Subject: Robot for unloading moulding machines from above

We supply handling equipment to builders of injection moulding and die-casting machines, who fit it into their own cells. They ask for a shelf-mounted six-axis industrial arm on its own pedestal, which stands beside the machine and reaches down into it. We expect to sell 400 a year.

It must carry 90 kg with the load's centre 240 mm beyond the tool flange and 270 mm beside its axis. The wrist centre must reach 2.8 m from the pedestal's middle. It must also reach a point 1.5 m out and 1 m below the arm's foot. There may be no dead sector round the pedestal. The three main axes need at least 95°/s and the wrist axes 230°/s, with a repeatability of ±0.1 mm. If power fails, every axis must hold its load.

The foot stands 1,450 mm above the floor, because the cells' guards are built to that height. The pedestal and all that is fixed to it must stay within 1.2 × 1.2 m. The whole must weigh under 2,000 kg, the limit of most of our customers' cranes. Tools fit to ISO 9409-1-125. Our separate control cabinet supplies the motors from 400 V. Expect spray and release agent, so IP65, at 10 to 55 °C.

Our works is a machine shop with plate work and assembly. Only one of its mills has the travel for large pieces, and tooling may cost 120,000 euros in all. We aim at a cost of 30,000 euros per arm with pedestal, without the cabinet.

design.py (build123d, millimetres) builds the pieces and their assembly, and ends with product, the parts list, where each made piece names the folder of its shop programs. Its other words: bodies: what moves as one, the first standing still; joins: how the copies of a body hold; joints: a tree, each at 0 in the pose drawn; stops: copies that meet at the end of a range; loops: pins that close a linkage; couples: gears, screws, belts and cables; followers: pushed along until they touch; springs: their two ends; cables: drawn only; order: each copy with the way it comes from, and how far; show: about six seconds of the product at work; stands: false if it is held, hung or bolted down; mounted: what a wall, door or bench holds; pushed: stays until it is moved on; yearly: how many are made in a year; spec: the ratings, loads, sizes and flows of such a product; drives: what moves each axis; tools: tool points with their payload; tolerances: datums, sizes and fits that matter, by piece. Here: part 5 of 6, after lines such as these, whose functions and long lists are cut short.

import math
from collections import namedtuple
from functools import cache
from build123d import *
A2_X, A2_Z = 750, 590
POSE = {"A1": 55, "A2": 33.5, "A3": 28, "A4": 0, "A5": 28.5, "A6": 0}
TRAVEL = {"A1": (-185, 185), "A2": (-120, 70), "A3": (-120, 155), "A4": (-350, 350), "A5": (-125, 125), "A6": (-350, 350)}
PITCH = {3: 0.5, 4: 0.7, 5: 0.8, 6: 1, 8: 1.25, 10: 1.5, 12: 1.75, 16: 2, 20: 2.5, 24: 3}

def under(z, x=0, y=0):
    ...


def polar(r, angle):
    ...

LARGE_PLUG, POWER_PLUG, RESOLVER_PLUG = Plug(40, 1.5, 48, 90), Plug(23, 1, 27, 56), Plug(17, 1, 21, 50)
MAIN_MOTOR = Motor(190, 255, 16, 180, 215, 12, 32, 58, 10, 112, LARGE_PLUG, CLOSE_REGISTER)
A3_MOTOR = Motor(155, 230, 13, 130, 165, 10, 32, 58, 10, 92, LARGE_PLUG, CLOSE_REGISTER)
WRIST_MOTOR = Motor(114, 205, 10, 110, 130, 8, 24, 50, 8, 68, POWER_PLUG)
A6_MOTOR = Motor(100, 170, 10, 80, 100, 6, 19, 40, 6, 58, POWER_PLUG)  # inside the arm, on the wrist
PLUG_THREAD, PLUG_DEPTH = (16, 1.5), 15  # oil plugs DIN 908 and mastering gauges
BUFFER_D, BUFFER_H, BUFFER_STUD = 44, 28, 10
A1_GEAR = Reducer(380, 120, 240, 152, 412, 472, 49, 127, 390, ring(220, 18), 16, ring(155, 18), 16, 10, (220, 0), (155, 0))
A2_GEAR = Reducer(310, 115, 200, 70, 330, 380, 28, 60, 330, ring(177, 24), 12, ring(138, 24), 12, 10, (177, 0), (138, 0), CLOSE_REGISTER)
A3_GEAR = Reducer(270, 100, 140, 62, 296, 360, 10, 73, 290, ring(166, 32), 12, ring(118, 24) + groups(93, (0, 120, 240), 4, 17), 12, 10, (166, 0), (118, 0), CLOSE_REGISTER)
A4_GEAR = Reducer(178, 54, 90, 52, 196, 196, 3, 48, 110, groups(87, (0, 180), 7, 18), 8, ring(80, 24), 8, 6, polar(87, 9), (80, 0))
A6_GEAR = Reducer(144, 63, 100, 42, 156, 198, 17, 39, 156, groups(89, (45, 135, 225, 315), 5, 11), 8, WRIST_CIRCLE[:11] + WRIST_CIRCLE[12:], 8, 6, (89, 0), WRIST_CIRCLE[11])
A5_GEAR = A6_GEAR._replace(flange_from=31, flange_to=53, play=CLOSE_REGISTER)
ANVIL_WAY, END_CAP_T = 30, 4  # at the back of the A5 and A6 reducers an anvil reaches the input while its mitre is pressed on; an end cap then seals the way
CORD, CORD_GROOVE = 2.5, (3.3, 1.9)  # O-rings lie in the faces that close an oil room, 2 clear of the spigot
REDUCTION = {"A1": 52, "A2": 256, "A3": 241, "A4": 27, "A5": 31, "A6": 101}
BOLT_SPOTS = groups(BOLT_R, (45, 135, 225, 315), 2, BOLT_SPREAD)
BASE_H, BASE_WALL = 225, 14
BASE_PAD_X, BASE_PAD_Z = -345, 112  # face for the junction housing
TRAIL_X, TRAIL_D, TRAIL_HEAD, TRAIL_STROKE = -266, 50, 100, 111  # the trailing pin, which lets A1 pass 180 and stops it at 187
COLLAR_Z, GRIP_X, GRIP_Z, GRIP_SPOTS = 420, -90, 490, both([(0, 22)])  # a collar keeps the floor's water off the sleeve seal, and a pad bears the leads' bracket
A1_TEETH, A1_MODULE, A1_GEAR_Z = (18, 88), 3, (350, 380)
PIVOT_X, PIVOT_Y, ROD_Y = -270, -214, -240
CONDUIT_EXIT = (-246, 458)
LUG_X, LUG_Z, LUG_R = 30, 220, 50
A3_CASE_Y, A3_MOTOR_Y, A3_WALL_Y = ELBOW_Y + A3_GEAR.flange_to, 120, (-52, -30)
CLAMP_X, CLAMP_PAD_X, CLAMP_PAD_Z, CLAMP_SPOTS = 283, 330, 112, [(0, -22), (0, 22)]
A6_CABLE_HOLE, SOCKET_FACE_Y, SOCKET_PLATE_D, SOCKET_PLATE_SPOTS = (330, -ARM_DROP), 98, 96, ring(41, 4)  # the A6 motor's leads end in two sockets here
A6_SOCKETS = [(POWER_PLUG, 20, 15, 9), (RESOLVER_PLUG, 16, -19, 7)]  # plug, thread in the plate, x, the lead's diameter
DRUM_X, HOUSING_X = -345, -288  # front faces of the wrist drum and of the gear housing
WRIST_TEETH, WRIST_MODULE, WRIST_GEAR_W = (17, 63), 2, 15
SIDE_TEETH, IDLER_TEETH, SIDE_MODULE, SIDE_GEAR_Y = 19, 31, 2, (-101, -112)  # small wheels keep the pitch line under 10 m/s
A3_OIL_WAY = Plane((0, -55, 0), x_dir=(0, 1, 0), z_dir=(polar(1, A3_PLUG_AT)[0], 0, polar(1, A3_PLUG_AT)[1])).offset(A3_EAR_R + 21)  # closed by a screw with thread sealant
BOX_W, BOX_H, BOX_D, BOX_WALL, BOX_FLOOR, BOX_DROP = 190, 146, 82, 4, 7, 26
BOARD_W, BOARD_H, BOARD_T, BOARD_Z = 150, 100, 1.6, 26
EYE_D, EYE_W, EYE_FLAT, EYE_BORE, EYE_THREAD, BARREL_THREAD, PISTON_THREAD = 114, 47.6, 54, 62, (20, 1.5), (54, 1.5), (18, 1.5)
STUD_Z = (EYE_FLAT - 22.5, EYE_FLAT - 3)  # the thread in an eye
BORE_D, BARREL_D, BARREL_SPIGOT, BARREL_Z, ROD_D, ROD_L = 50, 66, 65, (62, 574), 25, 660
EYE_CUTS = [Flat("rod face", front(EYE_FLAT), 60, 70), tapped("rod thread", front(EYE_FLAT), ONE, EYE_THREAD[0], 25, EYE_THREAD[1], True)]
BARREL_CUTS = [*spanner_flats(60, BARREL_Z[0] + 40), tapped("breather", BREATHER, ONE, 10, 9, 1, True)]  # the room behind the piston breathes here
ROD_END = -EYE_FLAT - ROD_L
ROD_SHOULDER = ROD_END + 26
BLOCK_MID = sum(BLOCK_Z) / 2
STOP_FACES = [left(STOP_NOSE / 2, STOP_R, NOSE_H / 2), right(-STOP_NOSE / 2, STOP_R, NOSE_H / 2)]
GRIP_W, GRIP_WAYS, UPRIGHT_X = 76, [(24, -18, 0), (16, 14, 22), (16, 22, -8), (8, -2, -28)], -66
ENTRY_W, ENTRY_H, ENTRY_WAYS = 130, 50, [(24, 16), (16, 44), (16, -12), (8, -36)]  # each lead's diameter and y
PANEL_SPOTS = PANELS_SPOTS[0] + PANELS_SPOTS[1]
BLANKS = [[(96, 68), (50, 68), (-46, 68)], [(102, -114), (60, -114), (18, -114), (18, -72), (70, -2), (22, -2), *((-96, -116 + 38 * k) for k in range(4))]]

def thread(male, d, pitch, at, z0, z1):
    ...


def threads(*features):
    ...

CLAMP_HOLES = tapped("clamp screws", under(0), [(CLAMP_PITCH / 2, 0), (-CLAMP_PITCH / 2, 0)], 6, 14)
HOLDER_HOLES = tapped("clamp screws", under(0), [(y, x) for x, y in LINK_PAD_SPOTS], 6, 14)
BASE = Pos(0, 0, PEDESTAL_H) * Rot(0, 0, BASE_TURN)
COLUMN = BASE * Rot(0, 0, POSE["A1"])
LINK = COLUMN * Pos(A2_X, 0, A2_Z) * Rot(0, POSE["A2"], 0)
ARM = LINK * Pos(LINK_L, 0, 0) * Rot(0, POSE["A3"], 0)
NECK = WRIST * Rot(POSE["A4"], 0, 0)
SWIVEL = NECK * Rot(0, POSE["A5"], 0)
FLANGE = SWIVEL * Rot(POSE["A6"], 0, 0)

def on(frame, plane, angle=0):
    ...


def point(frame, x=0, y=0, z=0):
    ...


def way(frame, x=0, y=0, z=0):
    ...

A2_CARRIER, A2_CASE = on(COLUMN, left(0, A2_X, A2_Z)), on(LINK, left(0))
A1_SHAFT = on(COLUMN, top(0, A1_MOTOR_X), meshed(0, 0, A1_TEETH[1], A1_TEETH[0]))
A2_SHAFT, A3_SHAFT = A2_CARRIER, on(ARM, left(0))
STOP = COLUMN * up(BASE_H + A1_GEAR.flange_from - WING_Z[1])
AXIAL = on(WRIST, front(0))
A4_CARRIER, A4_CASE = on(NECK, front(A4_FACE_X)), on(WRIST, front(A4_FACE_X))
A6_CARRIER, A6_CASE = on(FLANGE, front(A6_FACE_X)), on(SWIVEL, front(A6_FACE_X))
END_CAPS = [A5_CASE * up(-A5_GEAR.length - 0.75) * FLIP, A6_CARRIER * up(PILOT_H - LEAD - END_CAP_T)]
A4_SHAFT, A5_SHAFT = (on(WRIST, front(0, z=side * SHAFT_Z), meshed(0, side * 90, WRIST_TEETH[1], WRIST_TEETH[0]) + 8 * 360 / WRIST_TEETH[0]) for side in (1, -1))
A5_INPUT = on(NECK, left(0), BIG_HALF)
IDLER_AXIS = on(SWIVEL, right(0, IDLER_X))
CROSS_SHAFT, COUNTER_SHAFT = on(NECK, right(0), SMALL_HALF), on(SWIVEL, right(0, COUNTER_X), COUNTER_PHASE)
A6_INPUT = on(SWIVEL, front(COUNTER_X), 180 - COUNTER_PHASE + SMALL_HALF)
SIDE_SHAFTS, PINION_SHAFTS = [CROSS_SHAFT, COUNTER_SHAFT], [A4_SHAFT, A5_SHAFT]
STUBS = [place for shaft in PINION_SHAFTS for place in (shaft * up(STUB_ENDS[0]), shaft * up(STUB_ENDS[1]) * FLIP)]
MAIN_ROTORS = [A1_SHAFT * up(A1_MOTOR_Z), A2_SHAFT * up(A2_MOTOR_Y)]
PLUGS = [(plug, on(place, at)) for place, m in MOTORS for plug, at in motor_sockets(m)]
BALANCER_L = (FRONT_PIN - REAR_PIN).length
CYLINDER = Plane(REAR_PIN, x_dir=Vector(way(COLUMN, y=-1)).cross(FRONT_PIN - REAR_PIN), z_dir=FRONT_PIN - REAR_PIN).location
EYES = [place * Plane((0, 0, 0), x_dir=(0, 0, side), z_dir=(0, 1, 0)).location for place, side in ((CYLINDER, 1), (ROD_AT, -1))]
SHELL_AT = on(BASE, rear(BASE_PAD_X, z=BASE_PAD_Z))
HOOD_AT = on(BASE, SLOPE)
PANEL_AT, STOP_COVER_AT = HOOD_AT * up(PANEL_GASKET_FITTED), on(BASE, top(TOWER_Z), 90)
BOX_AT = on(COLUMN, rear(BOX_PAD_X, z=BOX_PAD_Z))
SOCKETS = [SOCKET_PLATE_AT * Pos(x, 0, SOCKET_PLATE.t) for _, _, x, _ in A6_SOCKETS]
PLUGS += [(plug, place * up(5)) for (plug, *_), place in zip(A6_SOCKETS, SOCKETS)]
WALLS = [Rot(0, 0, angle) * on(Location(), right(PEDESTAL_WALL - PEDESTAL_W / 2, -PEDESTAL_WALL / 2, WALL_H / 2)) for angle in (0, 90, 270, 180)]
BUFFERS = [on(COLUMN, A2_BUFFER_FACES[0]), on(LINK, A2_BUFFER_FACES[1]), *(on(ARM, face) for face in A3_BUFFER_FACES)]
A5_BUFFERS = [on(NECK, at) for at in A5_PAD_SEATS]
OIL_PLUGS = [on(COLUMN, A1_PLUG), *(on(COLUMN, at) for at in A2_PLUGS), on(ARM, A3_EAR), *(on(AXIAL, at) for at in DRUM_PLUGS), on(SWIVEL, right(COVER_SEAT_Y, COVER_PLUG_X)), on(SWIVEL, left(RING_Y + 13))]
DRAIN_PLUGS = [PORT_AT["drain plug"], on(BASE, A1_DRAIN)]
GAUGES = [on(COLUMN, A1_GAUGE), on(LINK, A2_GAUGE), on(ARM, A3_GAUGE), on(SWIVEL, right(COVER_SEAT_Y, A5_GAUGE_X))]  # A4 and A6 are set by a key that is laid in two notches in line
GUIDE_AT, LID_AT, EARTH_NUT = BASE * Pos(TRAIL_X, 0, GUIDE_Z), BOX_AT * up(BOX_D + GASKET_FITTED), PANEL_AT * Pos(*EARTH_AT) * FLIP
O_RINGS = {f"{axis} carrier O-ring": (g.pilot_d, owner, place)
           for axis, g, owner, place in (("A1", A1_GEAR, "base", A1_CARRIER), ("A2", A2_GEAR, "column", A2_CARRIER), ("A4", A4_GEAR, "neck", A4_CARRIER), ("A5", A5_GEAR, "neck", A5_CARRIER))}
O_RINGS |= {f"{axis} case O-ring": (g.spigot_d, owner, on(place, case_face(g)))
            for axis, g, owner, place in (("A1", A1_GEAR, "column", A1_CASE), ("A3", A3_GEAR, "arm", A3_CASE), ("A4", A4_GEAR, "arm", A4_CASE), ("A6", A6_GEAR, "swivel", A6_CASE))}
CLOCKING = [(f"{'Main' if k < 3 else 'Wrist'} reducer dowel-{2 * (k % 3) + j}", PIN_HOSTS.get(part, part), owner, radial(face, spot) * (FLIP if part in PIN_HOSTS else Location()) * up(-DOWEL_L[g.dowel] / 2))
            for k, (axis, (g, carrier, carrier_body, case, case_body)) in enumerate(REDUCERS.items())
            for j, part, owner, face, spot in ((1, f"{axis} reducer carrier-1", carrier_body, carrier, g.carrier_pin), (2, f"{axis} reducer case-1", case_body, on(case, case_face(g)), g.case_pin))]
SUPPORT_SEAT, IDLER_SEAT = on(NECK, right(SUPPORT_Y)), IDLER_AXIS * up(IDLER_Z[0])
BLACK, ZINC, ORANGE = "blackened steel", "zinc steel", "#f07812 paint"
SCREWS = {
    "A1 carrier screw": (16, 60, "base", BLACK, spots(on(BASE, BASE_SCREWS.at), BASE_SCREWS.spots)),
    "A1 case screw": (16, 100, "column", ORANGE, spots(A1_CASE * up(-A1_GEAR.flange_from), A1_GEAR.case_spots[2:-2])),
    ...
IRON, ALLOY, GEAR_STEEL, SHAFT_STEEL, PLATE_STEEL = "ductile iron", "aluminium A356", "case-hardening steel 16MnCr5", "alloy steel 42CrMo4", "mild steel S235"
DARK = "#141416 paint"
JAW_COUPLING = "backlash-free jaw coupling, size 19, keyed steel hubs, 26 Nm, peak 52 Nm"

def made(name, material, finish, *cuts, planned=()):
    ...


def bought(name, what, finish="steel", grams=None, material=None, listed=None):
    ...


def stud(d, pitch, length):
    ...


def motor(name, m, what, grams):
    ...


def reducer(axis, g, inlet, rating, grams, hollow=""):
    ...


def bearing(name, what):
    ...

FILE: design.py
PIECES = {key: entry for piece in (
    made("Pedestal floor", PLATE_STEEL, DARK), made("Pedestal wall", PLATE_STEEL, DARK), made("Pedestal rear wall", PLATE_STEEL, DARK), made("Pedestal top", PLATE_STEEL, DARK),
    made("Pedestal rib", PLATE_STEEL, DARK), made("Stop cover", PLATE_STEEL, DARK), made("Notch pin", "steel C45", BLACK), made("Option panel", PLATE_STEEL, DARK), made("Panel gasket", "foam", "black rubber"),
    made("Base frame", IRON, DARK), made("Rotating column", IRON, ORANGE), made("Link arm", IRON, ORANGE), made("Arm", ALLOY, ORANGE),
    made("Wrist neck", IRON, ORANGE), made("Swivel housing", ALLOY, ORANGE), made("Gear cheek", ALLOY, ORANGE), made("Wrist cover", ALLOY, ORANGE), made("Resolver box", ALLOY, DARK),
    made("Wrist drum", "aluminium 6061-T6", ORANGE), made("Wrist gear housing", "aluminium 6061-T6", ORANGE), made("A5 cover", "aluminium 6061-T6", ORANGE), made("Tool flange", SHAFT_STEEL, BLACK),
    made("A1 cable sleeve", "structural steel S355", "chrome"), made("A1 centre gear", GEAR_STEEL, "steel"), made("A1 pinion", GEAR_STEEL, "steel"),
    made("A2 input shaft", SHAFT_STEEL, "steel"), made("A3 input shaft", SHAFT_STEEL, "steel"), made("Connecting tube", "structural steel S355", "steel"), made("Shaft stub", "structural steel S355", "steel"),
    made("A4 pinion shaft", GEAR_STEEL, "steel"), made("A5 pinion shaft", GEAR_STEEL, "steel"), made("A4 gear", GEAR_STEEL, "steel"), made("A5 gear", GEAR_STEEL, "steel"),
    made("Hollow shaft", SHAFT_STEEL, "steel"), made("Inner shaft", "steel C45", "steel"), made("Side shaft", SHAFT_STEEL, "steel"), made("Side gear", GEAR_STEEL, "steel"),
    made("Idler gear", GEAR_STEEL, "steel"), made("Idler pin", SHAFT_STEEL, "steel"),
    made("Balancer eye", "steel C45", DARK, *EYE_CUTS), made("Eye spacer", "steel C45", BLACK), made("Balancer pin", SHAFT_STEEL, "steel"),
    made("Cylinder end", "steel C45", DARK, planned=[thread(True, *EYE_THREAD, Plane.XY, *STUD_Z), thread(True, *BARREL_THREAD, Plane.XY, BARREL_Z[0] + 3, BARREL_Z[0] + 17)]),
    made("Cylinder barrel", "structural steel S355", DARK, *BARREL_CUTS, planned=[thread(False, *BARREL_THREAD, Plane.XY, z, z + side * 19) for z, side in zip(BARREL_Z, (1, -1))]),
    made("Rod gland", IRON, DARK, planned=[thread(True, *BARREL_THREAD, Plane.XY, BARREL_Z[1] - 3, BARREL_Z[1] - 17)]), made("Valve block", "steel C45", DARK),
    made("Piston rod", SHAFT_STEEL, "chrome", planned=[thread(True, *EYE_THREAD, under(0), *STUD_Z), thread(True, *PISTON_THREAD, Plane.XY, ROD_SHOULDER - 4, ROD_END)]),
    made("Piston", IRON, "steel", planned=[thread(False, *PISTON_THREAD, Plane.XY, ROD_SHOULDER, ROD_END + 2)]),
    made("Trailing pin", SHAFT_STEEL, "black PTFE"), made("Pin guide", "structural steel S355", BLACK), made("Box gasket", "foam", "black rubber"),
    made("A1 cable liner", "acetal (POM)", "black plastic"), made("Lead bracket", PLATE_STEEL, DARK), made("Socket plate", PLATE_STEEL, DARK), made("Socket gasket", "rubber NBR", "black rubber"),
    made("A1 stop", SHAFT_STEEL, ORANGE), made("Conduit shelf", PLATE_STEEL, DARK), made("Conduit bracket", PLATE_STEEL, DARK),
    made("Pin plate", PLATE_STEEL, ZINC), made("Eye plate", PLATE_STEEL, DARK), made("Resolver box lid", "aluminium 5052-H32", DARK),
    made("Junction shell", "steel DC01", DARK), made("Junction hood", "steel DC01", DARK), made("Connector panel", PLATE_STEEL, DARK), made("Resolver board", "FR4", "green plastic"),
    motor("Main motor", MAIN_MOTOR, "AC servo motor 7 kW, 34 Nm, peak 85 Nm, 4800 rpm, 400 V 20 A, peak 50 A, with resolver and 24 V holding brake 45 Nm", (7000, 9500, 3500, 400, 6500)),
    motor("A3 motor", A3_MOTOR, "AC servo motor 5 kW, 22 Nm, peak 55 Nm, 4800 rpm, 400 V 14 A, peak 35 A, with resolver and 24 V holding brake 28 Nm", (4200, 5800, 2200, 300, 4000)),
    motor("Wrist motor", WRIST_MOTOR, "AC servo motor 3 kW, 11 Nm, peak 28 Nm, 5500 rpm, 400 V 8 A, peak 20 A, with resolver and 24 V holding brake 14 Nm", (2000, 2700, 900, 200, 2200)),
    motor("A6 motor", A6_MOTOR, "AC servo motor 2 kW, 7 Nm, peak 18 Nm, 5500 rpm, 400 V 5 A, peak 13 A, with resolver and 24 V holding brake 9 Nm", (1500, 1100, 600, 200, 1400)),
    reducer("A1", A1_GEAR, "input", 7000, (46000, 72000, 7000), "hollow "), reducer("A2", A2_GEAR, "sun", 7000, (20000, 58000, 900)), reducer("A3", A3_GEAR, "sun", 5000, (22000, 35000, 600)),
    reducer("A4", A4_GEAR, "input", 900, (3200, 6000, 400), "hollow "), reducer("A5", A5_GEAR, "input", 900, (3200, 5800, 700)), reducer("A6", A6_GEAR, "input", 600, (3200, 5900, 600)),
    bought("A5 driving mitre", "mitre gear, module 3, 24 teeth, hardened and ground, long hub, keyed bore 30"), bought("A5 driven mitre", "mitre gear, module 3, 24 teeth, hardened and ground, keyed bore 30"),
    bought("A6 mitre gear", "mitre gear, module 2, 20 teeth, hardened and ground, keyed bore 15"), bought("A5 mitre shim", "shim ring 30 x 42 with keyway"), bought("A6 mitre shim", "shim ring DIN 988 15 x 21"),
    bought("Inner shaft washer", "hardened support washer 15 x 28 x 1"),
    *(bought(name, JAW_COUPLING) for name in ("Coupling hub", "Motor coupling hub", "Inner coupling hub")), bought("Coupling spider", JAW_COUPLING, "green plastic", 7, "TPU"),
    bearing("Pinion bearing", "BEARING 6004"), bearing("A6 mitre bearing", "ball bearing 6805 C4, 25 x 37 x 7"), bearing("Side bearing", "BEARING 6204"), bearing("Inner shaft bearing", "BEARING 6002"),
    bearing("Hollow shaft bearing", "ball bearing 6906, 30 x 47 x 9"), bearing("A5 mitre bearing", "ball bearing 6909 C3, 45 x 68 x 12"), bearing("Idler bearing", "ball bearing 6202 C3, 15 x 35 x 11"),
    bearing("Support bearing", "ball bearing 6812, 60 x 78 x 10"), bearing("Eye bearing", "needle roller bearing NA4908-2RS C3, 40 x 62 x 22"), bought("Thrust washer", "PTFE-faced thrust washer 48 x 74 x 2"),
    *(bought(name, f"radial lip seal {sizes}", "black rubber", material="rubber FKM") for name, sizes in (
        ("Sleeve seal", "100 x 120 x 12"), ("Motor seal", "62 x 80 x 10"), ("A3 seal", "35 x 52 x 8"), ("Pinion seal", "20 x 30 x 7"), ("Inner shaft seal", "15 x 26 x 7"), ("Cheek seal", "65 x 80 x 8"))),
    bought("Reducer end cap", f"sealing end cap {ANVIL_WAY} x {END_CAP_T}", "black rubber", material="rubber FKM"),
    *(bought(name, f"O-ring {spigot + 4} x {CORD}", "black rubber", material="rubber NBR") for name, (spigot, _, _) in O_RINGS.items()),
    *(bought(name, f"O-ring {d} x {CORD}, 90 Shore", "black rubber", material="rubber NBR") for name, d in (("Barrel O-ring", 61), ("Gland O-ring", 52), ("Piston O-ring", 21))),
    bought("Rod seal", "hydraulic rod seal 25 x 35 x 8", "black rubber", material="rubber NBR"), bought("Piston seal", "hydraulic piston seal 50 x 42 x 6", "black rubber", material="rubber NBR"),
    bought("Rod wiper", "hydraulic rod wiper 25 x 33 x 4", "black rubber", material="rubber NBR"),
    *(bought(name, f"parallel key DIN 6885{size}") for name, size in (("Coupling key", " A 6x6x22"), ("A5 gear key", "-3 8x5x18"), ("A5 mitre key", "-3 8x5x32"), ("Small key", " A 5x5x18"))),
    {name: {"bought": f"circlip {size}", "finish": BLACK, "material": "spring steel", "flexible": True} for name, size in (
        ("Circlip", "DIN 472 47 x 1.75"), ("Shaft circlip", "DIN 471 17 x 1"), ("Mitre bearing circlip", "DIN 472 68 x 2.5"), ("Mitre hub circlip", "without lugs, snap ring SW 45 x 1.5"), ("Mitre recess circlip", "without lugs, snap ring SB 37 x 1.5"),
        ("Idler gear circlip", "DIN 472 35 x 1.5"), ("Idler pin circlip", "DIN 471 15 x 1"))},
    bought("Clinch nut", "blind self-clinching nut M4", ZINC, listed=[thread(False, 4, PITCH[4], Plane.XY, -1.4, 8)]), bought("Earth nut", "ISO4032 M8", ZINC),
    bought("Oil way screw", "ISO4026 M10x10", ZINC), bought("Dowel", "ISO2338 6x16"), bought("Locating pin", "ISO2338 20x50"),
    *(bought(name, "diamond locating pin 6 x 16") for name in ("Wrist reducer dowel", "Clocking pin")), bought("Main reducer dowel", "diamond locating pin 10 x 24"),
    bought("Diamond pin", "diamond locating pin 20 x 50"), bought("Foot bolt", "ISO4017 M24x60", ZINC), bought("Foot washer", "ISO7089 M24", ZINC),
    *(bought(name, f"keyed circular plug M{p.thread}, {poles}", "nickel", grams, listed=[thread(False, p.thread, p.pitch, Plane.XY, 0, 10)]) for name, p, poles, grams in (
        ("Large power plug", LARGE_PLUG, "6 poles, 70 A", 420), ("Power plug", POWER_PLUG, "6 poles, 30 A", 120), ("Resolver plug", RESOLVER_PLUG, "12 poles, 3 A", 60))),
    bought("Motor connector", "heavy-duty modular connector X30, size 24B, 70 A, with flange gasket, IP65", "grey paint", 450),
    bought("Data connector", "circular data connector X31, M25, with seal", "nickel", 70, listed=stud(25, 1.5, 10)), bought("Probe socket", "circular socket X32, M16, with seal and cap", "nickel", 30, listed=stud(16, 1.5, 8)),
    *(bought(name, f"blanking plug M{size} with seal", "grey plastic", 6, "PA6", stud(size, 1.5, 8)) for name, size in (("Blanking plug", 25), ("Box blanking plug", 16))),
    bought("Cable entry grommet", "split four-way cable entry frame 130 x 50, IP66, with strain relief", "black rubber", 140, "rubber EPDM"),
    bought("Oil plug", "magnetic screw plug DIN 908 M16x1.5 with seal", ORANGE, listed=stud(*PLUG_THREAD, 12)), bought("Drain plug", "screw plug DIN 908 M16x1.5 with seal", ZINC, listed=stud(*PLUG_THREAD, 12)),
    bought("Mastering gauge", "mastering gauge cartridge M16x1.5 with cap", "steel", listed=stud(*PLUG_THREAD, 10)), bought("Breather", "breather filter M10x1 with cap", "brass", listed=stud(10, 1, 5)),
    *(bought(f"{axis} buffer", "polyurethane stop buffer 44 x 28, M10", finish, 70, "TPU", stud(BUFFER_STUD, 1.5, 12)) for axis, finish in (("A1", ORANGE), ("A2", ORANGE), ("A3", "#efe9df plastic"))),
    bought("A5 buffer", "polyurethane stop pad 24 x 6", ORANGE, 3, "TPU"),
    bought("Accumulator", "diaphragm accumulator 3.5 l, 250 bar, M22x1.5", DARK, 5600, listed=stud(22, 1.5, 14)), bought("Accumulator saddle", "rubber saddle pad 66/164", "black rubber", 30, "rubber NBR"),
    bought("Pressure gauge", "pressure gauge 63, 250 bar, rear stem M12x1.5", "white paint", 200, listed=stud(12, 1.5, 12)),
    bought("Filling valve", "hydraulic filling coupling M16x1.5", ZINC, listed=stud(16, 1.5, 10)), bought("Bursting disc", "bursting disc 250 bar, M16x1.5", ZINC, listed=stud(16, 1.5, 12)),
    *(bought(name, "rod bellows 48/25", "black rubber", grams, "rubber CR") for name, grams in (("Bellows cuff", 8), ("Bellows", 250), ("Rod cuff", 3))),
    bought("Band clamp", "worm-drive hose clip DIN 3017, 40 to 60", "stainless steel"), bought("Barrel band", "worm-drive hose clip DIN 3017, 50 to 70", "stainless steel"),
    bought("Rod band", "worm-drive hose clip DIN 3017, 20 to 32", "stainless steel"), bought("Box grommet", "split seven-way cable grommet 44", "black rubber", 20, "rubber EPDM"),
    bought("Lead grommet", "split four-way cable frame 76 x 76, with strain relief", "black rubber", 130, "rubber EPDM"), bought("Lid spacer", "spacer ring 5.3 x 8 x 2", "stainless steel"),
    bought("Conduit clamp", "conduit clamp NW 48", "black plastic", 110, "PA6", threads(CLAMP_HOLES)), bought("Link conduit clamp", "conduit clamp NW 48 with side foot", "black plastic", 160, "PA6", threads(HOLDER_HOLES)),
    *(bought(name, f"keyed bulkhead socket M{plug.thread}, {poles}, M{size} with seal", "nickel", grams, listed=[*stud(size, 1.5, 12), thread(True, plug.thread, plug.pitch, Plane.XY, 5, 14)])
      for name, poles, grams, (plug, size, _, _) in zip(("A6 power socket", "A6 resolver socket"), ("6 poles, 30 A", "12 poles, 3 A"), (60, 35), A6_SOCKETS)),
    *(bought(name, f"ISO4762 M{size}x{length}", finish) for name, (size, length, _, finish, _) in SCREWS.items()),
) for key, entry in piece.items()}


def named(name, *numbers):
    return [f"{name}-{k}" for k in numbers or (1,)]


def firsts(*names):
    return [f"{name}-1" for name in names]


def screw_names(name):
    return named(name, *range(1, len(SCREWS[name][4]) + 1))


def still(name, *numbers):
    """The parts of a motor that don't turn."""
    return [copy for part in ("housing", "stator", "brake", "resolver") for copy in named(f"{name} {part}", *numbers)]


def rings(name, *numbers):
    return named(f"{name} inner", *numbers) + named(f"{name} outer", *numbers)


def motor_plugs(k):
    return [f"Large power plug-{k}" if k <= 3 else f"Power plug-{k - 3}", f"Resolver plug-{k}"]


def connecting_shaft(k):
    """With its stubs, keys, hubs and spiders."""
    return [f"Connecting tube-{k}", *(copy for name in ("Shaft stub", "Coupling key", "Coupling hub", "Coupling spider") for copy in named(name, 2 * k - 1, 2 * k))]


def unit(axis, inlet):
    return firsts(f"{axis} reducer case", f"{axis} reducer carrier", f"{axis} reducer {inlet}")


BODIES = {
    "base": firsts("Base frame", "Pedestal top", "A1 reducer carrier", "Pin guide"),
    "trailing pin": firsts("Trailing pin"),
    "column": [*firsts("Rotating column", "A1 reducer case", "A1 stop", "Sleeve seal", "A2 reducer carrier", "Resolver box", "Resolver board", "Resolver box lid", "Conduit shelf", "Box gasket", "Box grommet", "Probe socket",
                       "Box blanking plug", "Lead bracket", "Lead grommet", "Mastering gauge", "A2 buffer", "Balancer pin", "Eye plate", "Eye bearing inner"), *still("Main motor", 1, 2), *motor_plugs(1), *motor_plugs(2), *named("Oil plug", 1, 2, 3),
               *named("Lid spacer", 1, 2, 3, 4),
               *(copy for name in ("A1 buffer", "Motor seal", "Conduit clamp", "Eye spacer", "Thrust washer") for copy in named(name, 1, 2))],
    "link arm": [*firsts("Link arm", "A2 reducer case", "A3 reducer carrier", "Pin plate", "Link conduit clamp"), "A2 buffer-2", "Balancer pin-2", "Eye bearing inner-2", "Mastering gauge-2", *named("Eye spacer", 3, 4), *named("Thrust washer", 3, 4)],
    "arm": [*firsts("Arm", "A3 reducer case", "A3 seal", "Wrist drum", "Wrist gear housing", "A4 reducer case", "Conduit bracket", "Hollow shaft bearing outer", "Inner shaft bearing outer", "Inner shaft seal"),
            *firsts("Socket gasket", "Socket plate", "A6 power socket", "A6 resolver socket"),
            *still("A3 motor"), *still("Wrist motor", 1, 2), *still("A6 motor"), *(copy for k in (3, 4, 5, 6, 7) for copy in motor_plugs(k)), *named("A3 buffer", 1, 2), "Mastering gauge-3", *named("Oil plug", 4, 5, 6, 7),
            "Oil way screw-1", "Conduit clamp-3", *named("Dowel", 1, 2), "Clocking pin-1", *named("Pinion bearing outer", 1, 2, 3, 4), *named("Pinion seal", 1, 2)],
    "neck": [*firsts("Wrist neck", "A4 reducer carrier", "A5 reducer carrier", "A5 mitre bearing outer", "Mitre bearing circlip", "Support bearing inner", "Circlip"), *named("Side bearing outer", 1, 2), *named("A5 buffer", 1, 2)],
    "swivel": [*firsts("Swivel housing", "A5 reducer case", "A5 cover", "Gear cheek", "Wrist cover", "A6 reducer case", "Support bearing outer", "Cheek seal", "Idler pin", "Idler bearing inner", "Idler pin circlip"),
               *named("Side bearing outer", 3, 4), "Clocking pin-2", *named("Oil plug", 8, 9), "Mastering gauge-4", "Circlip-2", "Reducer end cap-1"],
    "flange": [*firsts("Tool flange", "A6 reducer carrier"), "Reducer end cap-2"],
    "A1 input": firsts("A1 reducer input", "A1 centre gear"),
    "A1 rotor": firsts("Main motor rotor", "A1 pinion"),
    "A2 rotor": ["Main motor rotor-2", *firsts("A2 input shaft", "A2 reducer sun")],
    "A3 rotor": firsts("A3 motor rotor", "A3 input shaft", "A3 reducer sun"),
    "A4 input": firsts("A4 reducer input", "A4 gear"),
    "A4 rotor": [*firsts("Wrist motor rotor", "Motor coupling hub", "A4 pinion shaft"), *connecting_shaft(1), "Coupling hub-5", "Coupling key-5", *named("Pinion bearing inner", 1, 2)],
    "A5 input": firsts("A5 reducer input", "A5 driven mitre", "A5 mitre shim"),
    "hollow shaft": firsts("Hollow shaft", "A5 gear", "A5 driving mitre", "Hollow shaft bearing inner", "A5 mitre bearing inner", "A6 mitre bearing outer", "A5 gear key", "A5 mitre key", "Mitre hub circlip", "Mitre recess circlip"),
    "A5 rotor": ["Wrist motor rotor-2", "Motor coupling hub-2", "A5 pinion shaft-1", *connecting_shaft(2), "Coupling hub-6", "Coupling key-6", *named("Pinion bearing inner", 3, 4)],
    "A6 input": ["A6 reducer input-1", "A6 mitre gear-4"],
    "counter shaft": ["Side shaft-2", "Side gear-2", "Shaft circlip-2", "A6 mitre gear-3", "A6 mitre shim-2", *named("Small key", 5, 6), *named("Side bearing inner", 3, 4)],
    "idler": firsts("Idler gear", "Idler bearing outer", "Idler gear circlip"),
    "cross shaft": ["Side shaft-1", "Side gear-1", "Shaft circlip-1", "A6 mitre gear-2", "A6 mitre shim-1", *named("Small key", 3, 4), *named("Side bearing inner", 1, 2)],
    "A6 rotor": [*firsts("A6 motor rotor", "Inner coupling hub", "Inner shaft", "Inner shaft washer", "Inner shaft bearing inner", "A6 mitre gear", "A6 mitre bearing inner"), "Coupling hub-7", "Coupling spider-5", *named("Small key", 1, 2)],
    "cylinder": firsts("Cylinder barrel", "Balancer eye", "Eye bearing outer", "Cylinder end", "Valve block", "Rod gland", "Rod seal", "Rod wiper", "Accumulator", "Accumulator saddle", "Pressure gauge", "Filling valve",
                       "Bursting disc", "Drain plug", "Bellows cuff", "Band clamp", "Barrel band", "Breather", "Barrel O-ring", "Gland O-ring") + ["Filling valve-2"],
    "rod": [*firsts("Piston rod", "Piston", "Piston seal", "Piston O-ring", "Bellows", "Rod cuff", "Rod band"), "Balancer eye-2", "Eye bearing outer-2"],
}
for screw_name, (_, _, owner, _, _) in SCREWS.items():
    BODIES[owner] += screw_names(screw_name)
for ring_name, (_, owner, _) in O_RINGS.items():
    BODIES[owner] += named(ring_name)
for dowel_name, _, owner, _ in CLOCKING:
    BODIES[owner].append(dowel_name)


def pressed(host, *copies):
    return [[copy, host, "press"] for copy in copies]


PEDESTAL_WALLS = [*named("Pedestal wall", 1, 2, 3), "Pedestal rear wall-1"]
PEDESTAL_RIBS = named("Pedestal rib", 1, 2, 3, 4)
# Keys and most bearing rings are push fits between shoulders, mitres and coupling hubs are pressed on, and the spur gears and the input shafts are shrunk on.
JOINS = [
    *([wall, plate, "weld"] for wall in PEDESTAL_WALLS for plate in firsts("Pedestal floor", "Pedestal top")),  # MAG fillet welds
    *([PEDESTAL_WALLS[a], PEDESTAL_WALLS[b], "weld"] for a, b in ((0, 1), (0, 2), (3, 1), (3, 2))), ["Junction hood-1", "Junction shell-1", "weld"],
    *([rib, plate, "weld"] for k, rib in enumerate(PEDESTAL_RIBS) for plate in ("Pedestal top-1", *(PEDESTAL_WALLS[1:3] if k < 2 else PEDESTAL_WALLS[::3]))),
    *pressed("Pedestal top-1", *firsts("Locating pin", "Diamond pin")), *pressed("Base frame-1", "A1 cable sleeve-1", *named("Dowel", 3, 4)), *pressed("A1 cable sleeve-1", "A1 cable liner-1"), *pressed("Stop cover-1", "Notch pin-1"),
    *pressed("Junction shell-1", "Cable entry grommet-1"), *([dowel, part, "press"] for dowel, part, _, _ in CLOCKING),
    *pressed("Rotating column-1", "Sleeve seal-1", *named("Motor seal", 1, 2), "Balancer pin-1"), *pressed("Arm-1", "A3 seal-1", "Clocking pin-1"),
    *pressed("Resolver box-1", "Box grommet-1"), *pressed("Lead bracket-1", "Lead grommet-1"), *pressed("Junction hood-1", *named("Clinch nut", *range(1, len(PANEL_SPOTS) + 1))),
    *pressed("A1 reducer input-1", "A1 centre gear-1"), *pressed("Main motor rotor-2", "A2 input shaft-1"), *pressed("A3 motor rotor-1", "A3 input shaft-1"),
    *(join for k in (1, 2, 3, 4) for join in [[f"Shaft stub-{k}", f"Connecting tube-{(k + 1) // 2}", "weld"], *pressed(f"Shaft stub-{k}", f"Coupling key-{k}", f"Coupling hub-{k}")]),
    *(join for k in (1, 2) for join in pressed(f"A{k + 3} pinion shaft-1", f"Coupling key-{k + 4}", f"Coupling hub-{k + 4}", *named("Pinion bearing inner", 2 * k - 1, 2 * k))
      + pressed(f"Wrist motor rotor-{k}", f"Motor coupling hub-{k}")),
    *pressed("Wrist gear housing-1", *named("Pinion bearing outer", 1, 3), *named("Dowel", 1, 2)),
    *pressed("Wrist drum-1", *named("Pinion bearing outer", 2, 4), *firsts("Hollow shaft bearing outer", "Inner shaft bearing outer", "Inner shaft seal"), *named("Pinion seal", 1, 2)),
    *pressed("A4 reducer input-1", "A4 gear-1"), *pressed("Hollow shaft-1", *firsts("A5 gear", "A5 driving mitre", "Hollow shaft bearing inner", "A5 gear key", "A5 mitre key")),
    *pressed("A5 driving mitre-1", "A5 mitre bearing inner-1", "A6 mitre bearing outer-1"), *pressed("A6 mitre gear-1", "A6 mitre bearing inner-1"),
    *pressed("Inner shaft-1", *named("Small key", 1, 2), *firsts("A6 mitre gear", "Inner coupling hub", "Inner shaft bearing inner")), *pressed("A6 motor rotor-1", "Coupling hub-7"),
    *pressed("Idler gear-1", "Idler bearing outer-1"), *pressed("Idler pin-1", "Idler bearing inner-1"),
    *(join for k in (1, 2) for join in pressed(f"Side shaft-{k}", f"Side gear-{k}", f"A6 mitre gear-{k + 1}", *named("Small key", 2 * k + 1, 2 * k + 2), *named("Side bearing inner", 2 * k - 1, 2 * k))),
    *pressed("Wrist neck-1", "A5 mitre bearing outer-1", "Support bearing inner-1", *named("Side bearing outer", 1, 2)), *pressed("Gear cheek-1", *firsts("Support bearing outer", "Cheek seal", "Idler pin")),
    *pressed("Swivel housing-1", *named("Side bearing outer", 3, 4), "Clocking pin-2"), *pressed("A5 reducer input-1", "A5 driven mitre-1"), *pressed("A6 reducer input-1", "A6 mitre gear-4"),
    *pressed("A5 reducer case-1", "Reducer end cap-1"), *pressed("A6 reducer carrier-1", "Reducer end cap-2"),
    *(join for k in (1, 2) for join in pressed(f"Balancer eye-{k}", f"Eye bearing outer-{k}") + pressed(f"Balancer pin-{k}", f"Eye bearing inner-{k}")),
    *pressed("Rod gland-1", "Bellows cuff-1"), *pressed("Piston rod-1", "Bellows-1", "Rod cuff-1"), ["Band clamp-1", "Bellows cuff-1", "clamp"], ["Barrel band-1", "Cylinder barrel-1", "clamp"],
    ["Rod band-1", "Rod cuff-1", "clamp"], ["Accumulator saddle-1", "Cylinder barrel-1", "glue"], *([copy, "Wrist neck-1", "glue"] for copy in named("A5 buffer", 1, 2)),
    ["Circlip-1", "Wrist neck-1", "snap"], ["Circlip-2", "Swivel housing-1", "snap"], *([f"Shaft circlip-{k}", f"Side shaft-{k}", "snap"] for k in (1, 2)),
    *([*firsts(clip, host), "snap"] for clip, host in (("Mitre bearing circlip", "Wrist neck"), ("Mitre hub circlip", "A5 driving mitre"), ("Mitre recess circlip", "A5 driving mitre"),
                                                        ("Idler gear circlip", "Idler gear"), ("Idler pin circlip", "Idler pin"))),
]


def hinge(name, carrier, moves, place, z=0):
    entry = {"name": name, "type": "hinge", "on": carrier, "moves": moves, "at": point(place, z=z), "axis": way(place, z=1)}
    return entry | {"range": [end - POSE[name] for end in TRAVEL[name]]} if name in TRAVEL else entry


def follows(follower, driver, ratio, first, second, **words):
    return {"follows": follower, "drive": driver, "ratio": ratio, "between": [first, second], **words}

LEVER, PIVOT_SPAN = math.hypot(LUG_X, LUG_Z), A2_X - PIVOT_X
LUG_ANGLES = [math.degrees(math.atan2(LUG_Z, LUG_X)) - end for end in TRAVEL["A2"]]
ROD_RANGE = [PIVOT_SPAN - LEVER - BALANCER_L - 2, math.hypot(PIVOT_SPAN + polar(LEVER, LUG_ANGLES[1])[0], polar(LEVER, LUG_ANGLES[1])[1]) - BALANCER_L + 2]
JOINTS = [
    hinge("A1", "base", "column", COLUMN, BASE_H + 60), hinge("A2", "column", "link arm", A2_CARRIER, -60), hinge("A3", "link arm", "arm", A3_SHAFT, -110),
    hinge("A4", "arm", "neck", A4_CASE, -25), hinge("A5", "neck", "swivel", A5_INPUT), hinge("A6", "swivel", "flange", A6_CASE, -30),
    hinge("A1 input", "column", "A1 input", COLUMN, BASE_H + 60), hinge("A1 rotor", "column", "A1 rotor", MAIN_ROTORS[0]),
    hinge("A2 rotor", "column", "A2 rotor", MAIN_ROTORS[1]), hinge("A3 rotor", "arm", "A3 rotor", A3_SHAFT, A3_MOTOR_Y),
    hinge("A4 input", "arm", "A4 input", A4_CASE, -25), hinge("A4 rotor", "arm", "A4 rotor", A4_SHAFT, DRUM_X),
    hinge("A5 input", "neck", "A5 input", A5_INPUT, 90), hinge("hollow shaft", "neck", "hollow shaft", AXIAL, -50), hinge("A5 rotor", "arm", "A5 rotor", A5_SHAFT, DRUM_X),
    hinge("A6 input", "swivel", "A6 input", A6_INPUT, 70), hinge("counter shaft", "swivel", "counter shaft", COUNTER_SHAFT, 65),
    hinge("idler", "swivel", "idler", IDLER_SEAT, 5), hinge("cross shaft", "neck", "cross shaft", CROSS_SHAFT, 65), hinge("A6 rotor", "neck", "A6 rotor", AXIAL, -35),
    {"name": "trailing stop", "type": "slide", "on": "base", "moves": "trailing pin", "at": point(GUIDE_AT), "axis": way(BASE, y=1), "range": [-TRAIL_STROKE, TRAIL_STROKE]},
    hinge("balancer pivot", "column", "cylinder", EYES[0]) | {"range": [-15, 5]},
    {"name": "balancer stroke", "type": "slide", "on": "cylinder", "moves": "rod", "at": point(CYLINDER, z=BLOCK_MID), "axis": way(CYLINDER, z=1), "range": ROD_RANGE},
]
WRIST_STAGE = WRIST_TEETH[1] / WRIST_TEETH[0]
# Each wrist train is listed with the other axes still: in truth A5 and A6 also turn with A4, and A6 with A5, and the controller makes up for it
COUPLES = [
    follows("A1 input", "A1", REDUCTION["A1"], "A1 reducer input-1", "A1 reducer carrier-1", unit=True),
    follows("A1 rotor", "A1 input", -A1_TEETH[1] / A1_TEETH[0], "A1 pinion-1", "A1 centre gear-1"),
    follows("A2 rotor", "A2", -REDUCTION["A2"], "A2 reducer sun-1", "A2 reducer case-1", unit=True),
    follows("A3 rotor", "A3", -REDUCTION["A3"], "A3 reducer sun-1", "A3 reducer carrier-1", unit=True),
    follows("A4 input", "A4", REDUCTION["A4"], "A4 reducer input-1", "A4 reducer carrier-1", unit=True),
    follows("A4 rotor", "A4 input", -WRIST_STAGE, "A4 pinion shaft-1", "A4 gear-1"),
    follows("A5 input", "A5", -REDUCTION["A5"], "A5 reducer input-1", "A5 reducer case-1", unit=True),
    follows("hollow shaft", "A5 input", 1, "A5 driving mitre-1", "A5 driven mitre-1"),
    follows("A5 rotor", "hollow shaft", -WRIST_STAGE, "A5 pinion shaft-1", "A5 gear-1"),
    follows("A6 input", "A6", REDUCTION["A6"], "A6 reducer input-1", "A6 reducer carrier-1", unit=True),
    follows("counter shaft", "A6 input", -1, "A6 mitre gear-3", "A6 mitre gear-4"),
    follows("idler", "counter shaft", -SIDE_TEETH / IDLER_TEETH, "Idler gear-1", "Side gear-2"),
    follows("cross shaft", "idler", -IDLER_TEETH / SIDE_TEETH, "Side gear-1", "Idler gear-1"),
    follows("A6 rotor", "cross shaft", 1, "A6 mitre gear-1", "A6 mitre gear-2"),
]
DRIVES = [{"joint": joint, "by": [f"{name} stator-{k}", f"{name} rotor-{k}"], "rated": rated, "peak": peak, "speed": speed, "brake": True, **({"with": other} if other else {})}
          for joint, name, k, rated, peak, speed, other in (
              ("A1", "Main motor", 1, 6500, 16000, 105, None), ("A2", "Main motor", 2, 6900, 17000, 107, None), ("A3", "A3 motor", 1, 4200, 10500, 114, None),
              ("A4", "Wrist motor", 1, 850, 2100, 292, None), ("A5", "Wrist motor", 2, 900, 2250, 258, "A4"), ("A6", "A6 motor", 1, 520, 1300, 284, "A4"))]


# ---------------------------------------------------------------- order of assembly
def put(copies, place, travel, x=0, y=0, z=0):
    return {"put": [copies] if isinstance(copies, str) else copies, "from": way(place, x, y, z), "travel": travel}


def first(copies):
    return {"put": [copies] if isinstance(copies, str) else copies}


def drive_in(name):
    _, length, _, _, places = SCREWS[name]
    return put(screw_names(name), places[0], length + 4, z=1)


def one_by_one(name):
    _, length, _, _, places = SCREWS[name]
    return [put(copy, place, length + 4, z=1) for copy, place in zip(screw_names(name), places)]


def at_the_foot(name, lift):
    return [{"put": [f"{name}-{k + 1}"], "path": [way(BASE, z=lift), way(BASE, 1.5 * x, 1.5 * y)]} for k, (x, y) in enumerate(BOLT_SPOTS)]


def screw_on(copy, place, travel=20):
    return put(copy, place, travel, z=1)


def group(name, *steps):
    return {"group": name, "steps": list(steps)}


def press_pins(host):
    return [put(dowel, place, 16, z=1) for dowel, part, _, place in CLOCKING if part.startswith(host)]


def gear_unit(axis, inlet, *steps):
    return group(f"{axis} gear unit", first(unit(axis, inlet)), *(put(named(name), place, 50, z=1) for name, (_, _, place) in O_RINGS.items() if name.startswith(axis)),
                 *press_pins(axis), *steps)


def side_cartridge(k):
    shaft = SIDE_SHAFTS[k - 1]
    return group(f"side shaft {k}", first(f"Side shaft-{k}"), put(rings("Side bearing", 2 * k - 1), shaft, 50, z=-1), put(rings("Side bearing", 2 * k), shaft, 50, z=1),
                 put(f"A6 mitre shim-{k}", shaft, 30, z=-1), put(f"Small key-{2 * k + 1}", shaft, 10, x=1), put(f"A6 mitre gear-{k + 1}", shaft, 30, z=-1))


def plug_in(k):
    return put(motor_plugs(k), PLUGS[2 * k - 1][1], 14, z=1)


def opened(copy):
    return {"put": [copy], "in_place": "opened"}


def main_drive(k, *steps):
    name, copy = ("Main motor", k) if k < 3 else ("A3 motor", 1)
    return group(f"A{k} drive", first([*still(name, copy), f"{name} rotor-{copy}"]), *steps, plug_in(k))


def wrist_drive(k):
    return group(f"A{k + 3} drive", first([*still("Wrist motor", k), f"Wrist motor rotor-{k}"]), put(f"Motor coupling hub-{k}", AXIAL, 30, z=1), plug_in(k + 3))


def coupled_shaft(k):
    ends = [(j, STUBS[j - 1]) for j in (2 * k - 1, 2 * k)]
    return group(f"connecting shaft {k}", first(f"Connecting tube-{k}"), *(step for j, stub in ends for step in (
        put(f"Shaft stub-{j}", stub, 16, z=-1), put(f"Coupling key-{j}", stub, 8, x=1), put(f"Coupling hub-{j}", stub, 30, z=-1), put(f"Coupling spider-{j}", stub, 16, z=-1))))


ORDER = [
    first("Pedestal floor-1"), *(put(wall, place, 60, z=1) for wall, place in zip(PEDESTAL_WALLS, WALLS)),
    put(PEDESTAL_RIBS[:2], BASE, 260, z=1), put(PEDESTAL_RIBS[2:], BASE, 260, z=1), put("Pedestal top-1", BASE, 60, z=1), put(firsts("Locating pin", "Diamond pin"), BASE, 30, z=1),
    gear_unit("A1", "input", put("A1 centre gear-1", COLUMN, 40, z=1)), gear_unit("A2", "sun"), gear_unit("A3", "sun"), gear_unit("A4", "input"),
    group("stop", first("A1 stop-1"), *(screw_on(f"A1 buffer-{k + 1}", on(STOP, face)) for k, face in enumerate(STOP_FACES))),
    group("stop cover", first("Stop cover-1"), put("Notch pin-1", BASE, 10, z=1)),
    group("base frame", first("Base frame-1"), put("A1 cable sleeve-1", BASE, 40, z=1), screw_on("Drain plug-2", DRAIN_PLUGS[1]),
          put("Trailing pin-1", BASE, 30, z=1), put("Pin guide-1", BASE, 90, z=1), drive_in("Pin guide screw"),
          put(named("Dowel", 3, 4), BASE, 12, z=1), put("@stop cover", BASE, 80, z=1), drive_in("Stop cover screw"), drive_in("Foot earth screw")),
    group("foot", first("Rotating column-1"), *press_pins("Rotating column"), put("Sleeve seal-1", COLUMN, 70, z=-1), put("@A1 gear unit", COLUMN, 60, z=-1), drive_in("A1 case screw"), put("@stop", COLUMN, 70, z=-1), drive_in("A1 stop screw"),
          put("@base frame", BASE, 230, z=-1), drive_in("A1 carrier screw")),
    put("@foot", BASE, 60, z=1), *at_the_foot("Foot washer", 6), *at_the_foot("Foot bolt", 64),
    *(screw_on(f"Oil plug-{k}", OIL_PLUGS[k - 1]) for k in (1, 2, 3)), screw_on("Mastering gauge-1", GAUGES[0], 56), drive_in("Option pad screw"), screw_on("A2 buffer-1", BUFFERS[0]),
    put("A1 cable liner-1", COLUMN, 520, z=1), group("lead bracket", first("Lead bracket-1"), put("Lead grommet-1", COLUMN, 14, z=1)), put("@lead bracket", COLUMN, 290, z=1), drive_in("Lead bracket screw, thread lock"),
    put("Motor seal-1", COLUMN, 40, z=1), main_drive(1, put("A1 pinion-1", A1_SHAFT, 70, z=-1), drive_in("A1 pinion screw, thread lock")), put("@A1 drive", COLUMN, 420, z=1), drive_in("A1 motor screw"),
    group("link arm", first("Link arm-1"), put("@A2 gear unit", LINK, 80, y=1), drive_in("A2 case screw"), screw_on("A2 buffer-2", BUFFERS[1]), screw_on("Mastering gauge-2", GAUGES[1], 56),
          {"put": ["Link conduit clamp-1"], "path": [way(LINK, y=30), way(LINK, x=-260)]}, drive_in("Link clamp screw")),
    put("@link arm", LINK, 140, y=-1), drive_in("A2 carrier screw"), put("Motor seal-2", COLUMN, 160, y=1),
    main_drive(2, put("A2 input shaft-1", A2_SHAFT, 70, z=-1)), put("@A2 drive", COLUMN, 300, y=1), drive_in("A2 motor screw"),

    group("mitre pinions", first("A5 driving mitre-1"), put(rings("A6 mitre bearing"), AXIAL, 20, z=1), put("Mitre recess circlip-1", AXIAL, 10, z=1), put("A6 mitre gear-1", AXIAL, 24, z=1)), side_cartridge(1), side_cartridge(2),
    gear_unit("A5", "input", put("A5 mitre shim-1", A5_INPUT, 34, z=-1), put("A5 driven mitre-1", A5_INPUT, 34, z=-1), put("Reducer end cap-1", END_CAPS[0], 10, z=1)),
    gear_unit("A6", "input", put("A6 mitre gear-4", A6_INPUT, 30, z=-1), put("Reducer end cap-2", END_CAPS[1], 10, z=1)),
    group("swivel", first("Swivel housing-1"), put("Clocking pin-2", SWIVEL, 14, y=-1), drive_in("Swivel option screw"), put("@side shaft 2", SWIVEL, 90, y=-1), put("Circlip-2", SWIVEL, 40, y=-1), put("@A6 gear unit", SWIVEL, 60, x=1), drive_in("A6 case screw"),
          put("Tool flange-1", FLANGE, 20, x=1), drive_in("Flange screw"), put("@A5 gear unit", SWIVEL, 130, y=1), drive_in("A5 case screw"), put("A5 cover-1", SWIVEL, 20, y=1), drive_in("A5 cover screw"),
          screw_on("Oil plug-9", OIL_PLUGS[8])),
    group("hollow shaft", first("Hollow shaft-1"), put(firsts("A5 gear key", "A5 mitre key"), AXIAL, 10, x=1)),
    group("inner shaft", first("Inner shaft-1"), put("Inner shaft washer-1", AXIAL, 26, z=1), put("Small key-2", AXIAL, 10, x=1)),
    *(group(f"A{k + 3} pinion", first(f"A{k + 3} pinion shaft-1"), put(rings("Pinion bearing", 2 * k - 1), AXIAL, 20, z=1)) for k in (1, 2)),
    group("drum", first("Wrist drum-1"), put([*named("Pinion seal", 1, 2), "Inner shaft seal-1"], AXIAL, 105, z=1), *(screw_on(f"Oil plug-{k}", OIL_PLUGS[k - 1]) for k in (5, 6, 7))),
    group("idler", first("Idler gear-1"), put(rings("Idler bearing"), IDLER_AXIS, 20, z=1), put("Idler gear circlip-1", IDLER_AXIS, 10, z=1)),
    group("cheek", first("Gear cheek-1"), put(rings("Support bearing"), SWIVEL, 24, y=1), put("Cheek seal-1", SWIVEL, 14, y=1), put("Idler pin-1", SWIVEL, 28, y=-1)),
    group("A6 drive", first([*still("A6 motor"), "A6 motor rotor-1"]), put("Coupling hub-7", AXIAL, 30, z=1), put("Coupling spider-5", AXIAL, 16, z=1), plug_in(6)),
    # both long shafts are pressed into their mitres while the neck is open at A5: a mandrel backs each gear there, and its keyway is in view
    group("wrist", first("Wrist neck-1"), *press_pins("Wrist neck"), *(put(f"A5 buffer-{k + 1}", place, 10, z=1) for k, place in enumerate(A5_BUFFERS)),
          put(rings("A5 mitre bearing"), NECK, 200, x=-1), put("Mitre bearing circlip-1", NECK, 190, x=-1), {"put": ["@mitre pinions"], "path": [way(NECK, x=43), way(NECK, y=120)]},
          put("Mitre hub circlip-1", NECK, 190, x=-1), put("@inner shaft", AXIAL, 230, z=-1), put("@hollow shaft", AXIAL, 370, z=-1),
          put("@side shaft 1", NECK, 90, y=-1), put("Circlip-1", NECK, 40, y=-1), put("@A4 gear unit", NECK, 180, x=-1), *one_by_one("A4 carrier screw"),
          put("Wrist gear housing-1", AXIAL, 125, z=-1), drive_in("A4 case screw"), put(named("Dowel", 1, 2), AXIAL, 14, z=-1),
          put("@A4 pinion", AXIAL, 60, z=-1), put("@A5 pinion", AXIAL, 60, z=-1), put("A4 gear-1", AXIAL, 180, z=-1), put("A5 gear-1", AXIAL, 160, z=-1),
          *(put(rings(name, k), AXIAL, 65, z=-1) for name, k in (("Pinion bearing", 2), ("Pinion bearing", 4), ("Hollow shaft bearing", 1), ("Inner shaft bearing", 1))), put("@drum", AXIAL, 140, z=-1), drive_in("Drum screw"),
          {"put": ["Small key-1"], "path": [way(AXIAL, x=6), way(AXIAL, z=-85)]}, put("Inner coupling hub-1", AXIAL, 90, z=-1), put("@A6 drive", AXIAL, 60, z=-1), drive_in("A6 motor screw"),
          put("Coupling key-5", A4_SHAFT, 6, x=1), put("Coupling key-6", A5_SHAFT, 6, x=1), put(named("Coupling hub", 5, 6), AXIAL, 200, z=-1)),
    coupled_shaft(1), coupled_shaft(2),
    main_drive(3, put("A3 input shaft-1", A3_SHAFT, 70, z=-1)), wrist_drive(1), wrist_drive(2),
    group("conduit bracket", first("Conduit bracket-1"), put("Conduit clamp-3", ARM, 20, z=1), drive_in("Arm clamp screw")),
    group("socket plate", first("Socket plate-1"), put(firsts("A6 power socket", "A6 resolver socket"), ARM, 16, y=1)),
    # the connecting shafts are laid into their guides while both ends of the arm are open
    group("arm", first("Arm-1"), screw_on("Oil way screw-1", on(ARM, A3_OIL_WAY)), put("A3 seal-1", ARM, 70, y=-1), put("@A3 gear unit", ARM, 100, y=-1), drive_in("A3 case screw"),
          put("@A3 drive", ARM, 230, y=1), drive_in("A3 motor screw"), screw_on("A3 buffer-1", BUFFERS[2]), screw_on("A3 buffer-2", BUFFERS[3]), screw_on("Mastering gauge-3", GAUGES[2], 56), screw_on("Oil plug-4", OIL_PLUGS[3]),
          *(put(f"@connecting shaft {k}", ARM, 940, x=-1) for k in (1, 2)), put("Clocking pin-1", ARM, 14, x=1), put("@wrist", ARM, 240, x=1), *one_by_one("Wrist screw"),
          {"put": ["@swivel"], "path": [way(NECK, y=44), way(SWIVEL, x=260)]}, drive_in("A5 carrier screw"), put("@cheek", SWIVEL, 55, y=-1),
          *(step for k in (1, 2) for step in ({"put": [f"Small key-{2 * k + 2}"], "path": [way(SIDE_SHAFTS[k - 1], x=3.5), way(SWIVEL, y=-30)]}, put(f"Side gear-{k}", SWIVEL, 30, y=-1), put(f"Shaft circlip-{k}", SWIVEL, 10, y=-1))),
          put("@idler", SWIVEL, 30, y=-1), put("Idler pin circlip-1", SWIVEL, 20, y=-1),
          put("Wrist cover-1", SWIVEL, 20, y=-1), drive_in("Cover screw"), drive_in("Cheek screw"), put(["Oil plug-8", "Mastering gauge-4"], SWIVEL, 56, y=-1),
          put("@A4 drive", ARM, 70, x=-1), put("@A5 drive", ARM, 70, x=-1), drive_in("Wrist motor screw"),
          put("@conduit bracket", ARM, 30, z=1), drive_in("Bracket screw, thread lock"), put("Socket gasket-1", ARM, 10, y=1), put("@socket plate", ARM, 20, y=1), drive_in("Socket plate screw")),
    put("@arm", LINK, 80, y=1), drive_in("A3 carrier screw"), plug_in(7),

    *(group(f"eye {k}", first(f"Balancer eye-{k}"), put(rings("Eye bearing", k), EYES[k - 1], 40, z=1), put(f"Eye spacer-{2 * k - 1}", EYES[k - 1], 20, z=1), put(f"Eye spacer-{2 * k}", EYES[k - 1], 20, z=-1),
            put(f"Thrust washer-{2 * k - 1}", EYES[k - 1], 6, z=1), put(f"Thrust washer-{2 * k}", EYES[k - 1], 6, z=-1)) for k in (1, 2)),
    group("bellows", first(firsts("Bellows cuff", "Bellows", "Rod cuff")), put("Band clamp-1", CYLINDER, 16, z=-1), put("Rod band-1", CYLINDER, 16, z=1)),
    group("gland", first("Rod gland-1"), opened("Gland O-ring-1"), opened("Rod seal-1"), opened("Rod wiper-1")),
    group("rod", first("Piston rod-1"), opened("Piston O-ring-1"), put("Piston-1", CYLINDER, 40, z=-1), opened("Piston seal-1")),
    group("counterbalance", first("Cylinder barrel-1"), put("Cylinder end-1", CYLINDER, 24, z=-1), put("@eye 1", CYLINDER, 24, z=-1), put("@rod", CYLINDER, 130, z=1), put("Barrel band-1", CYLINDER, 680, z=1),
          opened("Barrel O-ring-1"), put("Valve block-1", CYLINDER, 600, z=1), put("Breather-1", CYLINDER, 10, x=1),
          put("@gland", CYLINDER, 600, z=1), put("@bellows", CYLINDER, 540, z=1), put("@eye 2", CYLINDER, 24, z=1),
          put("Accumulator saddle-1", CYLINDER, 20, x=1), put("Accumulator-1", CYLINDER, 20, z=-1), put("Pressure gauge-1", CYLINDER, 16, y=1), put("Filling valve-1", CYLINDER, 16, x=1), put("Filling valve-2", CYLINDER, 16, y=1),
          put("Bursting disc-1", CYLINDER, 16, z=-1), put("Drain plug-1", CYLINDER, 16, x=-1)),
    put("@counterbalance", CYLINDER, 200, x=1), put(named("Balancer pin", 1, 2), COLUMN, 140, y=-1), put(firsts("Eye plate", "Pin plate"), COLUMN, 40, y=-1), drive_in("Eye plate screw, thread lock"), drive_in("Pin plate screw, thread lock"),

    group("conduit shelf", first("Conduit shelf-1"), put(named("Conduit clamp", 1, 2), COLUMN, 20, z=1), drive_in("Shelf clamp screw")), put("@conduit shelf", COLUMN, 40, y=-1), drive_in("Shelf screw, thread lock"),
    put("Resolver box-1", BOX_AT, 30, z=1), drive_in("Box screw"), put("Box grommet-1", BOX_AT, 90, z=1), put("Resolver board-1", BOX_AT, 70, z=1), drive_in("Board screw"),
    put(firsts("Probe socket", "Box blanking plug"), BOX_AT, 12, x=1), put("Box gasket-1", BOX_AT, 20, z=1), put(named("Lid spacer", 1, 2, 3, 4), BOX_AT, 10, z=1), put("Resolver box lid-1", BOX_AT, 20, z=1), drive_in("Lid screw"),
    group("hood", first("Junction hood-1"), put(named("Clinch nut", *range(1, len(PANEL_SPOTS) + 1)), HOOD_AT, 6, z=-1)),
    group("junction housing", first("Junction shell-1"), put("@hood", SHELL_AT, 210, z=1), put("Cable entry grommet-1", SHELL_AT, 10, z=-1)),
    put("@junction housing", SHELL_AT, 90, z=1), drive_in("Junction screw"), drive_in("Frame earth screw, thread lock"),
    group("connector panel", first("Connector panel-1"), put("Motor connector-1", PANEL_AT, 20, z=1), drive_in("Connector screw"), put("Data connector-1", PANEL_AT, 14, z=1),
          put(named("Blanking plug", *range(1, len(BLANKS[0]) + 1)), PANEL_AT, 12, z=1), drive_in("Earth screw, thread lock"), screw_on("Earth nut-1", EARTH_NUT)),
    group("option panel", first("Option panel-1"), put(named("Blanking plug", *(len(BLANKS[0]) + k + 1 for k in range(len(BLANKS[1])))), PANEL_AT, 12, z=1)),
    put("Panel gasket-1", PANEL_AT, 10, z=1), put("@connector panel", PANEL_AT, 30, z=1), put("@option panel", PANEL_AT, 30, z=1), drive_in("Panel screw"),
]


# ---------------------------------------------------------------- cables
FRAMES = {"base": BASE, "column": COLUMN, "link arm": LINK, "arm": ARM}


def via(owner, place, heading):
    return [owner, point(FRAMES[owner], *place), way(FRAMES[owner], *Vector(heading).normalized())]


def end(owner, place, z, heading):
    """A cable's end on the z axis of a plug or socket."""
    return [owner, point(place, z=z), way(place, z=heading)]


def cable(d, *through, finish="black rubber"):
    return {"d": d, "finish": finish, "through": list(through)}


def from_panel(spot, z, k):
    """From the connector panel through the base frame and up the A1 liner. Only the entry frame and the frame on the column grip a lead,
    and it twists over the 730 between them, by 255 degrees a metre at most."""
    y, bore = ENTRY_WAYS[k][1], GRIP_WAYS[k][1:]
    return [end("base", PANEL_AT * Pos(*spot), z, -1), *(via("base", (BASE_PAD_X + x, y, BASE_PAD_Z), (1, 0, 0)) for x in (-8, 14)), via("base", (-150, 0.6 * y + bore[1] / 2, 62), (1, 0, 0)),
            via("base", (*bore, 184), (0, 0, 1)), *(via("column", (*bore, GRIP_Z + z), (0, 0, 1)) for z in (-14, 16))]


def from_board(socket, spot):
    """From a socket of the resolver board over into its notch, and through the box's floor into the column."""
    start, hole = BOX_AT * Pos(socket[0], socket[1] + BOX_DROP), BOX_AT * Pos(*spot)
    run = Vector(spot[0] - socket[0], spot[1] - socket[1] - BOX_DROP)
    return [end("column", start, BOARD_Z + 9, 1), ["column", point(start, run.X / 2, run.Y / 2, BOARD_Z + 12 + run.length / 2), way(BOX_AT, *run.normalized())],
            end("column", hole, BOARD_Z + 9, -1), end("column", hole, -36, -1)]


def to_plug(k):
    plug, place = PLUGS[k - 1]
    return end("column" if k <= 4 else "arm", place, plug.length, -1)


def into_conduit(x, z):
    return via("column", (CONDUIT_EXIT[0] + x, CONDUIT_MOUTH, CONDUIT_EXIT[1] + z), (0, -1, 0))


def out_of_conduit(x, z):
    return via("arm", (CLAMP_X + x, CONDUIT_END, ARM_CONDUIT_Z + z), (0, 1, 0))


def along_arm(x, z):
    """Over the arm's back, down its left side and on above the A3 motor."""
    return [out_of_conduit(x, z), via("arm", (266 + x, 62 + z / 2, 138 + z), (-0.25, 0.85, -0.45)), via("arm", (204 + x / 2, 126 + 0.8 * x, 84 + z), (-0.9, 0.3, -0.25)),
            via("arm", (20, 145 + x, 124 + z), (-1, 0, 0))]


def to_socket(k, x):
    """Over the arm's back and down its left side, to a socket of the A6 motor."""
    along = A6_CABLE_HOLE[0] + A6_SOCKETS[k][2]
    return [out_of_conduit(17, x), via("arm", (284, 58, 130 + x), (-0.3, 0.8, -0.5)), via("arm", (254 - 12 * k, 130, 36), (-0.1, 0.6, -0.8)), via("arm", (along - 38, 202 - 8 * k, -36), (1, 0.1, -0.2)), to_plug(13 + k)]


def inside_arm(k):
    """From that socket to the motor, between the two connecting shafts."""
    along = A6_CABLE_HOLE[0] + A6_SOCKETS[k][2]
    return [end("arm", SOCKETS[k], -12, -1), via("arm", (along + 56, 40 - 14 * k, A6_CABLE_HOLE[1] + 8 * (2 * k - 1)), (1, 0, 0)), to_plug(11 + k)]
